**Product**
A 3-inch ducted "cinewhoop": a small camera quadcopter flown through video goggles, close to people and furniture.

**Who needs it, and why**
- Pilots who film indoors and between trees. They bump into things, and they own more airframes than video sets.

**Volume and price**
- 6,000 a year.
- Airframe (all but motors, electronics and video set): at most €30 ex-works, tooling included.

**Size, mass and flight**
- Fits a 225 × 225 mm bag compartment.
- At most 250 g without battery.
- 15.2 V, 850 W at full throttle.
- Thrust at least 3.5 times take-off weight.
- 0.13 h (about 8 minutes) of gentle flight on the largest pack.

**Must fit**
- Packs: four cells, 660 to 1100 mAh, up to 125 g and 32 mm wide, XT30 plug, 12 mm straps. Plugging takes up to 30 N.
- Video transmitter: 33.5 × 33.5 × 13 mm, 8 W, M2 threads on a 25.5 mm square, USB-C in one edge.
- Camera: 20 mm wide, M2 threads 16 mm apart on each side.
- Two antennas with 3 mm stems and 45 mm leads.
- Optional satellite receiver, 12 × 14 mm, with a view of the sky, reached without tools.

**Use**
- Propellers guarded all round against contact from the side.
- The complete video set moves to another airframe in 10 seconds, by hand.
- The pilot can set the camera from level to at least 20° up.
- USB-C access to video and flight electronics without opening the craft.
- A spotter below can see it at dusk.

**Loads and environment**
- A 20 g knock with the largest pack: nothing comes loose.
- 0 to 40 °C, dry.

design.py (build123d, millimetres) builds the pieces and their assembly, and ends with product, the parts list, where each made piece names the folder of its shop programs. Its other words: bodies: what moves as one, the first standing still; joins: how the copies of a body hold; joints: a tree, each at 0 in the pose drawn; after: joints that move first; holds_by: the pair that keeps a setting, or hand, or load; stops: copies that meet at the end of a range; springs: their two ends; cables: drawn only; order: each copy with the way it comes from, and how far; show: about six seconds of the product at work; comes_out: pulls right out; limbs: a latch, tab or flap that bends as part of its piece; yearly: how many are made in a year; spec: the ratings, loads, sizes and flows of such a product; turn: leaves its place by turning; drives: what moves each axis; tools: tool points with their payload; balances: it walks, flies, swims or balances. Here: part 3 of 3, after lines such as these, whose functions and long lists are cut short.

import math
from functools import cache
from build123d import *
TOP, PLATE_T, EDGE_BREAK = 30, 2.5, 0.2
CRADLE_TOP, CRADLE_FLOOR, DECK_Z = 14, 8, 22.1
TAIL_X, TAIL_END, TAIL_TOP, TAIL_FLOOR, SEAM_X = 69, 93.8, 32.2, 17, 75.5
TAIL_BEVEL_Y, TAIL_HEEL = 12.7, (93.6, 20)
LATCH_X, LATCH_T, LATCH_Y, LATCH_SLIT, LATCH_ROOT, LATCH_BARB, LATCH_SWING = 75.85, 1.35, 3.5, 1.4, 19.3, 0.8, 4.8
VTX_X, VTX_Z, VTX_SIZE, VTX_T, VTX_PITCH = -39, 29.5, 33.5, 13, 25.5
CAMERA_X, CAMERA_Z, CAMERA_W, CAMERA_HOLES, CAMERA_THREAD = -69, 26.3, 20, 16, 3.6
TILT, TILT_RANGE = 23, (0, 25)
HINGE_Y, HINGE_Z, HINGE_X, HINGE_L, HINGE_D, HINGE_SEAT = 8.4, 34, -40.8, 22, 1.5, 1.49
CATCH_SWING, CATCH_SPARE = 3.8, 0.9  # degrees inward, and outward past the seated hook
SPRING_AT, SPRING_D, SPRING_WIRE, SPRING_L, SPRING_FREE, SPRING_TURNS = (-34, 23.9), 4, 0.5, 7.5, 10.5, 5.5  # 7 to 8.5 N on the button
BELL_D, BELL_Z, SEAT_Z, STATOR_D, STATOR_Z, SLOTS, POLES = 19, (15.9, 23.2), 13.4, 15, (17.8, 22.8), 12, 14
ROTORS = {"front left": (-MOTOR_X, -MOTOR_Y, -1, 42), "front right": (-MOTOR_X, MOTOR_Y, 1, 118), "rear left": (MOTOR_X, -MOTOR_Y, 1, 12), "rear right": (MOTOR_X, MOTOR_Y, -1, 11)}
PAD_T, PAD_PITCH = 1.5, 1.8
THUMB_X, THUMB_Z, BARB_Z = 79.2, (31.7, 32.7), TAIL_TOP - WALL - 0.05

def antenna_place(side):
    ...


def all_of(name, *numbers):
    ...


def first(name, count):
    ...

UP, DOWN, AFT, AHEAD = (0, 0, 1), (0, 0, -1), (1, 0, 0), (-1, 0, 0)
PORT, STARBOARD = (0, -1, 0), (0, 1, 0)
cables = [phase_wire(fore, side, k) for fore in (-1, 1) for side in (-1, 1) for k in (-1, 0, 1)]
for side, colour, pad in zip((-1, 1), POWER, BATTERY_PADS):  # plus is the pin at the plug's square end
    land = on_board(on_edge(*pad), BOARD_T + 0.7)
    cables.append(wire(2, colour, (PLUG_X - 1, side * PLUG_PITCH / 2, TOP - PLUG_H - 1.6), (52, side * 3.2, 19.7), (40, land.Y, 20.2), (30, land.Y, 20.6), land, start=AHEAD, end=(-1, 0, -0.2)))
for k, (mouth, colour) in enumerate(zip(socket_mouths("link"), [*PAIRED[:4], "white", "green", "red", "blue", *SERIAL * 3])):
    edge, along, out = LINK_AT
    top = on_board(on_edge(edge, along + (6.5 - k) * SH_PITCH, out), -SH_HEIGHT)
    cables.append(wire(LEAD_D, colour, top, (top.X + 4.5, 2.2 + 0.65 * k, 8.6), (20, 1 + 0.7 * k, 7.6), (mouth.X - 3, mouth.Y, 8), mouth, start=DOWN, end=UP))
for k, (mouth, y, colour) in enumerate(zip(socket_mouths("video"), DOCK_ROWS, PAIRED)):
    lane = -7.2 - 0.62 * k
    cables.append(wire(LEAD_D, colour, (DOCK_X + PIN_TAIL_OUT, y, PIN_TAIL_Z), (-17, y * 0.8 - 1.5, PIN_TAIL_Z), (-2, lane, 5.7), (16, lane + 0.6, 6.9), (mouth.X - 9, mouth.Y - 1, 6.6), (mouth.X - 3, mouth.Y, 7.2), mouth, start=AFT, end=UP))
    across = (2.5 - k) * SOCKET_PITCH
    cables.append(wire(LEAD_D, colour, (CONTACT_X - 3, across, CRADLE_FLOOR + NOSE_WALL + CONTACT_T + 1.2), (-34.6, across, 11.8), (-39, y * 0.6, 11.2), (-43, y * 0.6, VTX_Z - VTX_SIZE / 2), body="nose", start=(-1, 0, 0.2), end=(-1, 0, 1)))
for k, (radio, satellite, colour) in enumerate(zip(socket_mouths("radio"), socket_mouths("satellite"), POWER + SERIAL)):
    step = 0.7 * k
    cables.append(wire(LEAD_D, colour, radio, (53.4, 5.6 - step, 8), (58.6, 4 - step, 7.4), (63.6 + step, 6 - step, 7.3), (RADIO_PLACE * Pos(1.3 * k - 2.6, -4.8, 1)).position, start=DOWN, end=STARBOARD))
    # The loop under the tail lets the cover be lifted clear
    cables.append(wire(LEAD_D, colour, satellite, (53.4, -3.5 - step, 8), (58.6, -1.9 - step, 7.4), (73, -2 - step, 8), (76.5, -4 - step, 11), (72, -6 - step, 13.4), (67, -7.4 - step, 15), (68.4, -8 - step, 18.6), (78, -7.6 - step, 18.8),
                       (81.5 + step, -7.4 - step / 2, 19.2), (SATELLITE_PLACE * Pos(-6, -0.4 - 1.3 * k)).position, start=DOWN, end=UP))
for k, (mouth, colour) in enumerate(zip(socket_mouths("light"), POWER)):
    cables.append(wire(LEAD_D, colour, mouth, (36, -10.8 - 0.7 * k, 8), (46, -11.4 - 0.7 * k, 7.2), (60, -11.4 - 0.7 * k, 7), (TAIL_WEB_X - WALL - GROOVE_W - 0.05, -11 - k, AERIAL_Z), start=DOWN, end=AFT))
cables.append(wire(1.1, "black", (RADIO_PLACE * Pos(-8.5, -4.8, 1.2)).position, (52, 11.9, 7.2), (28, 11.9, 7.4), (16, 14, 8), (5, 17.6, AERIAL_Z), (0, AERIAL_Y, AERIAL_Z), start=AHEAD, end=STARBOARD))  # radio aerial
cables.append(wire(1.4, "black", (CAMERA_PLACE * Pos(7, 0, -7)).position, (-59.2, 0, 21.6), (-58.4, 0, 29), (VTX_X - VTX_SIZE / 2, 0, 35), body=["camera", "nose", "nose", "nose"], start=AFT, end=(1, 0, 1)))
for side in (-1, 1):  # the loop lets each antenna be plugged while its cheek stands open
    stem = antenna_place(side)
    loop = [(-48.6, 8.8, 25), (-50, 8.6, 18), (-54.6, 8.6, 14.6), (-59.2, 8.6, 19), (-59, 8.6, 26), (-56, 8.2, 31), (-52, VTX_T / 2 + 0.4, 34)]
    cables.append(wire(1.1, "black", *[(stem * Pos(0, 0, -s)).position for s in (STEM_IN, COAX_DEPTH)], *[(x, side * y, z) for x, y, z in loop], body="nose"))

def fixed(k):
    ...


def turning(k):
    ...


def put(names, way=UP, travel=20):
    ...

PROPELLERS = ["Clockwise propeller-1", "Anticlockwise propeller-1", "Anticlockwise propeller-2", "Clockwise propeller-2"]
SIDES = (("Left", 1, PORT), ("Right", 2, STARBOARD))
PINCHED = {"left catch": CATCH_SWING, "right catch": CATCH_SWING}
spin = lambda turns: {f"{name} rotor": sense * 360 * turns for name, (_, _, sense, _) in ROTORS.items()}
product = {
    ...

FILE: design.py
    "joints": [
        *[{"name": f"{name} rotor", "type": "hinge", "on": "frame", "moves": f"{name} rotor", "at": [x, y, BELL_Z[1]], "axis": list(UP)} for name, (x, y, _, _) in ROTORS.items()],
        # Seated, both hooks hold the nose; once lifted it is in the hand
        {"name": "nose", "type": "slide", "on": "frame", "moves": "nose", "at": [VTX_X, 0, CRADLE_FLOOR], "axis": list(UP), "range": [0, 30], "comes_out": True, "after": PINCHED, "holds_by": "hand"},
        # No pin: four screws run in curved slots about this axis and all of them clamp
        {"name": "camera tilt", "type": "hinge", "on": "nose", "moves": "camera", "at": [CAMERA_X, 0, CAMERA_Z], "axis": list(STARBOARD), "range": [t - TILT for t in TILT_RANGE], "holds_by": ["Camera screw-1", "Left cheek-1"]},
        *[{"name": f"{side.lower()} catch", "type": "hinge", "on": "nose", "moves": f"{side.lower()} catch", "at": [HINGE_X + HINGE_L / 2, way[1] * HINGE_Y, HINGE_Z], "axis": [-way[1], 0, 0], "range": [-CATCH_SPARE, CATCH_SWING]} for side, _, way in SIDES],
    ],
    "limbs": [{"name": "tail latch", "of": "Tail cover-1", "box": [[SEAM_X - 1, -LATCH_Y - 0.3, LATCH_ROOT + 0.1], [THUMB_X + 0.2, LATCH_Y + 0.3, TAIL_TOP + 2]], "at": [LATCH_X + LATCH_T / 2, 0, LATCH_ROOT], "axis": list(STARBOARD), "range": [0, LATCH_SWING]}],
    "stops": [
        *[{"joint": f"{side.lower()} catch", "at": at, "between": [f"{side} catch-1", stop]} for side, _, _ in SIDES for at, stop in ((-CATCH_SPARE, f"{side} cheek-1"), (CATCH_SWING, "Video transmitter-1"))],
        {"joint": "nose", "at": 0, "between": ["Nose frame-1", "Guard-1"]},
    ],
    "springs": [{"copy": f"Catch spring-{k}", "from": ["nose", [SPRING_AT[0], way[1] * VTX_T / 2, SPRING_AT[1]]], "to": [f"{side.lower()} catch", [SPRING_AT[0], way[1] * (VTX_T / 2 + SPRING_L), SPRING_AT[1]]]} for side, k, way in SIDES],
    # 2.5 mN m an ampere at 3800 KV: 8 A steady, 14 A peak; at 40,000 rpm the propeller takes 0.028 N m and lifts 3.8 N
    "drives": [{"joint": f"{name} rotor", "by": [f"Motor stator-{k}", f"Motor magnets-{k}"], "rated": 0.02, "peak": 0.035, "speed": 240000} for k, name in enumerate(ROTORS, 1)],

    "tools": [{"on": "Top plate-1", "at": [20, 0, TOP + PAD_T], "payload_kg": 0.125}],  # the flight pack, which the pilot straps on
    "balances": True,
    "cables": cables,
    "order": [
        *[step for side, k, way in SIDES for outward in [antenna_place(way[1]).z_axis.direction] for step in (
            {"group": f"{side} antenna", "steps": [{"put": [f"Antenna-{k}"]}, put(f"Antenna sleeve-{k}", -outward, 10)]},
            {"group": f"{side} side", "steps": [{"put": [f"{side} cheek-1"]}, put(f"@{side} antenna", outward), put(f"{side} catch-1", (0, -way[1], 0)), put(f"Hinge pin-{k}", AFT, 30), put(f"Catch spring-{k}", (0, -way[1], 0))]})],
        # The nose is built up on its left side, and each part is screwed to it before the next comes
        {"put": ["@Left side"]}, put("Nose frame-1", STARBOARD), put("Contact board-1", STARBOARD, 25),
        put("Video transmitter-1", STARBOARD), put(all_of("Cheek screw", 1, 2, 3), PORT), put(["Camera-1", "Lens-1"], STARBOARD, 25), put(all_of("Camera screw", 1, 2), PORT),
        put("@Right side", STARBOARD), put(all_of("Cheek screw", 4, 5, 6), STARBOARD), put(all_of("Camera screw", 3, 4), STARBOARD),
        {"group": "pod", "steps": [{"put": ["Tail cover-1"]}, put("Satellite receiver-1", DOWN)]},
        {"group": "plug", "steps": [{"put": ["Plug holder-1"]}, put(["Battery plug-1", *first("Plug pin", 2)], AHEAD)]},
        {"group": "board", "steps": [{"put": ["Control board-1"]}, put(first("Grommet", 4))]},
        {"group": "top", "steps": [
            {"put": ["Top plate-1"]},
            put(["Left strap loop-1", "Right strap loop-1"]), put(first("Loop screw", 4), DOWN),
            put(["Left strap guide-1", "Right strap guide-1"], DOWN), put(first("Guide screw", 4)),
            put("@plug", DOWN), put(first("Holder screw", 2)),
            *[put(fixed(k) + turning(k), DOWN) for k in range(1, 5)], put(first("Motor screw", 16)),
            put(first("Board screw", 4)), put(first("Spacer", 4), DOWN), put("@board", DOWN), put(first("Board nut", 4), DOWN)]},
        {"group": "airframe", "steps": [
            {"put": ["Guard-1"]},
            put(first("Insert", 6)), put(all_of("Insert", 7, 8, 9, 10), DOWN),
            put("Light strip-1", DOWN), put(["Pin housing-1", *first("Spring pin", 6)], DOWN), put(first("Dock screw", 2), UP, 30),
            put(["Radio receiver-1", "Radio aerial-1"], DOWN), put("Rear board-1", DOWN), put(first("Rear board screw", 2), DOWN),
            put("@top", UP, 30), put(first("Plate screw", 6)),
            {"put": ["@pod"], "turn": {"at": [TAIL_HEEL[0], 0, TAIL_HEEL[1]], "axis": list(STARBOARD), "angle": 16}, "path": [[-0.6, 0, 0.8], [0, 0, 20]]},
            put("Bottom plate-1", DOWN), put(first("Bottom screw", 4), DOWN),
            put(["Left battery pad-1", "Right battery pad-1"]),
            put(PROPELLERS, DOWN), put(first("Propeller screw", 8), DOWN)]},
        put("@airframe", DOWN, 30),  # in the hand it is the nose that is pushed down, and the hooks' ramps swing the catches in
    ],
    "show": [
        {"move": PINCHED, "seconds": 0.3}, {"move": {"nose": 22}, "seconds": 0.7}, {"move": {"nose": 0}, "seconds": 0.7}, {"move": dict.fromkeys(PINCHED, 0), "seconds": 0.3},
        {"move": {"camera tilt": -18, "tail latch": LATCH_SWING}, "seconds": 0.5}, {"move": {"camera tilt": 0, "tail latch": 0}, "seconds": 0.5},
        {"light": True, "seconds": 0.3}, {"move": spin(6), "seconds": 3.5, "steady": True},
    ],
    "spec": {"grams": 220, "size": [193, 201, None], "volts": 15.2, "watts": 850, "run_hours": 0.13,
             "loads": [{"on": f"Motor base-{k}", "newtons": 4, "way": list(UP)} for k in range(1, 5)]},  # full thrust
}
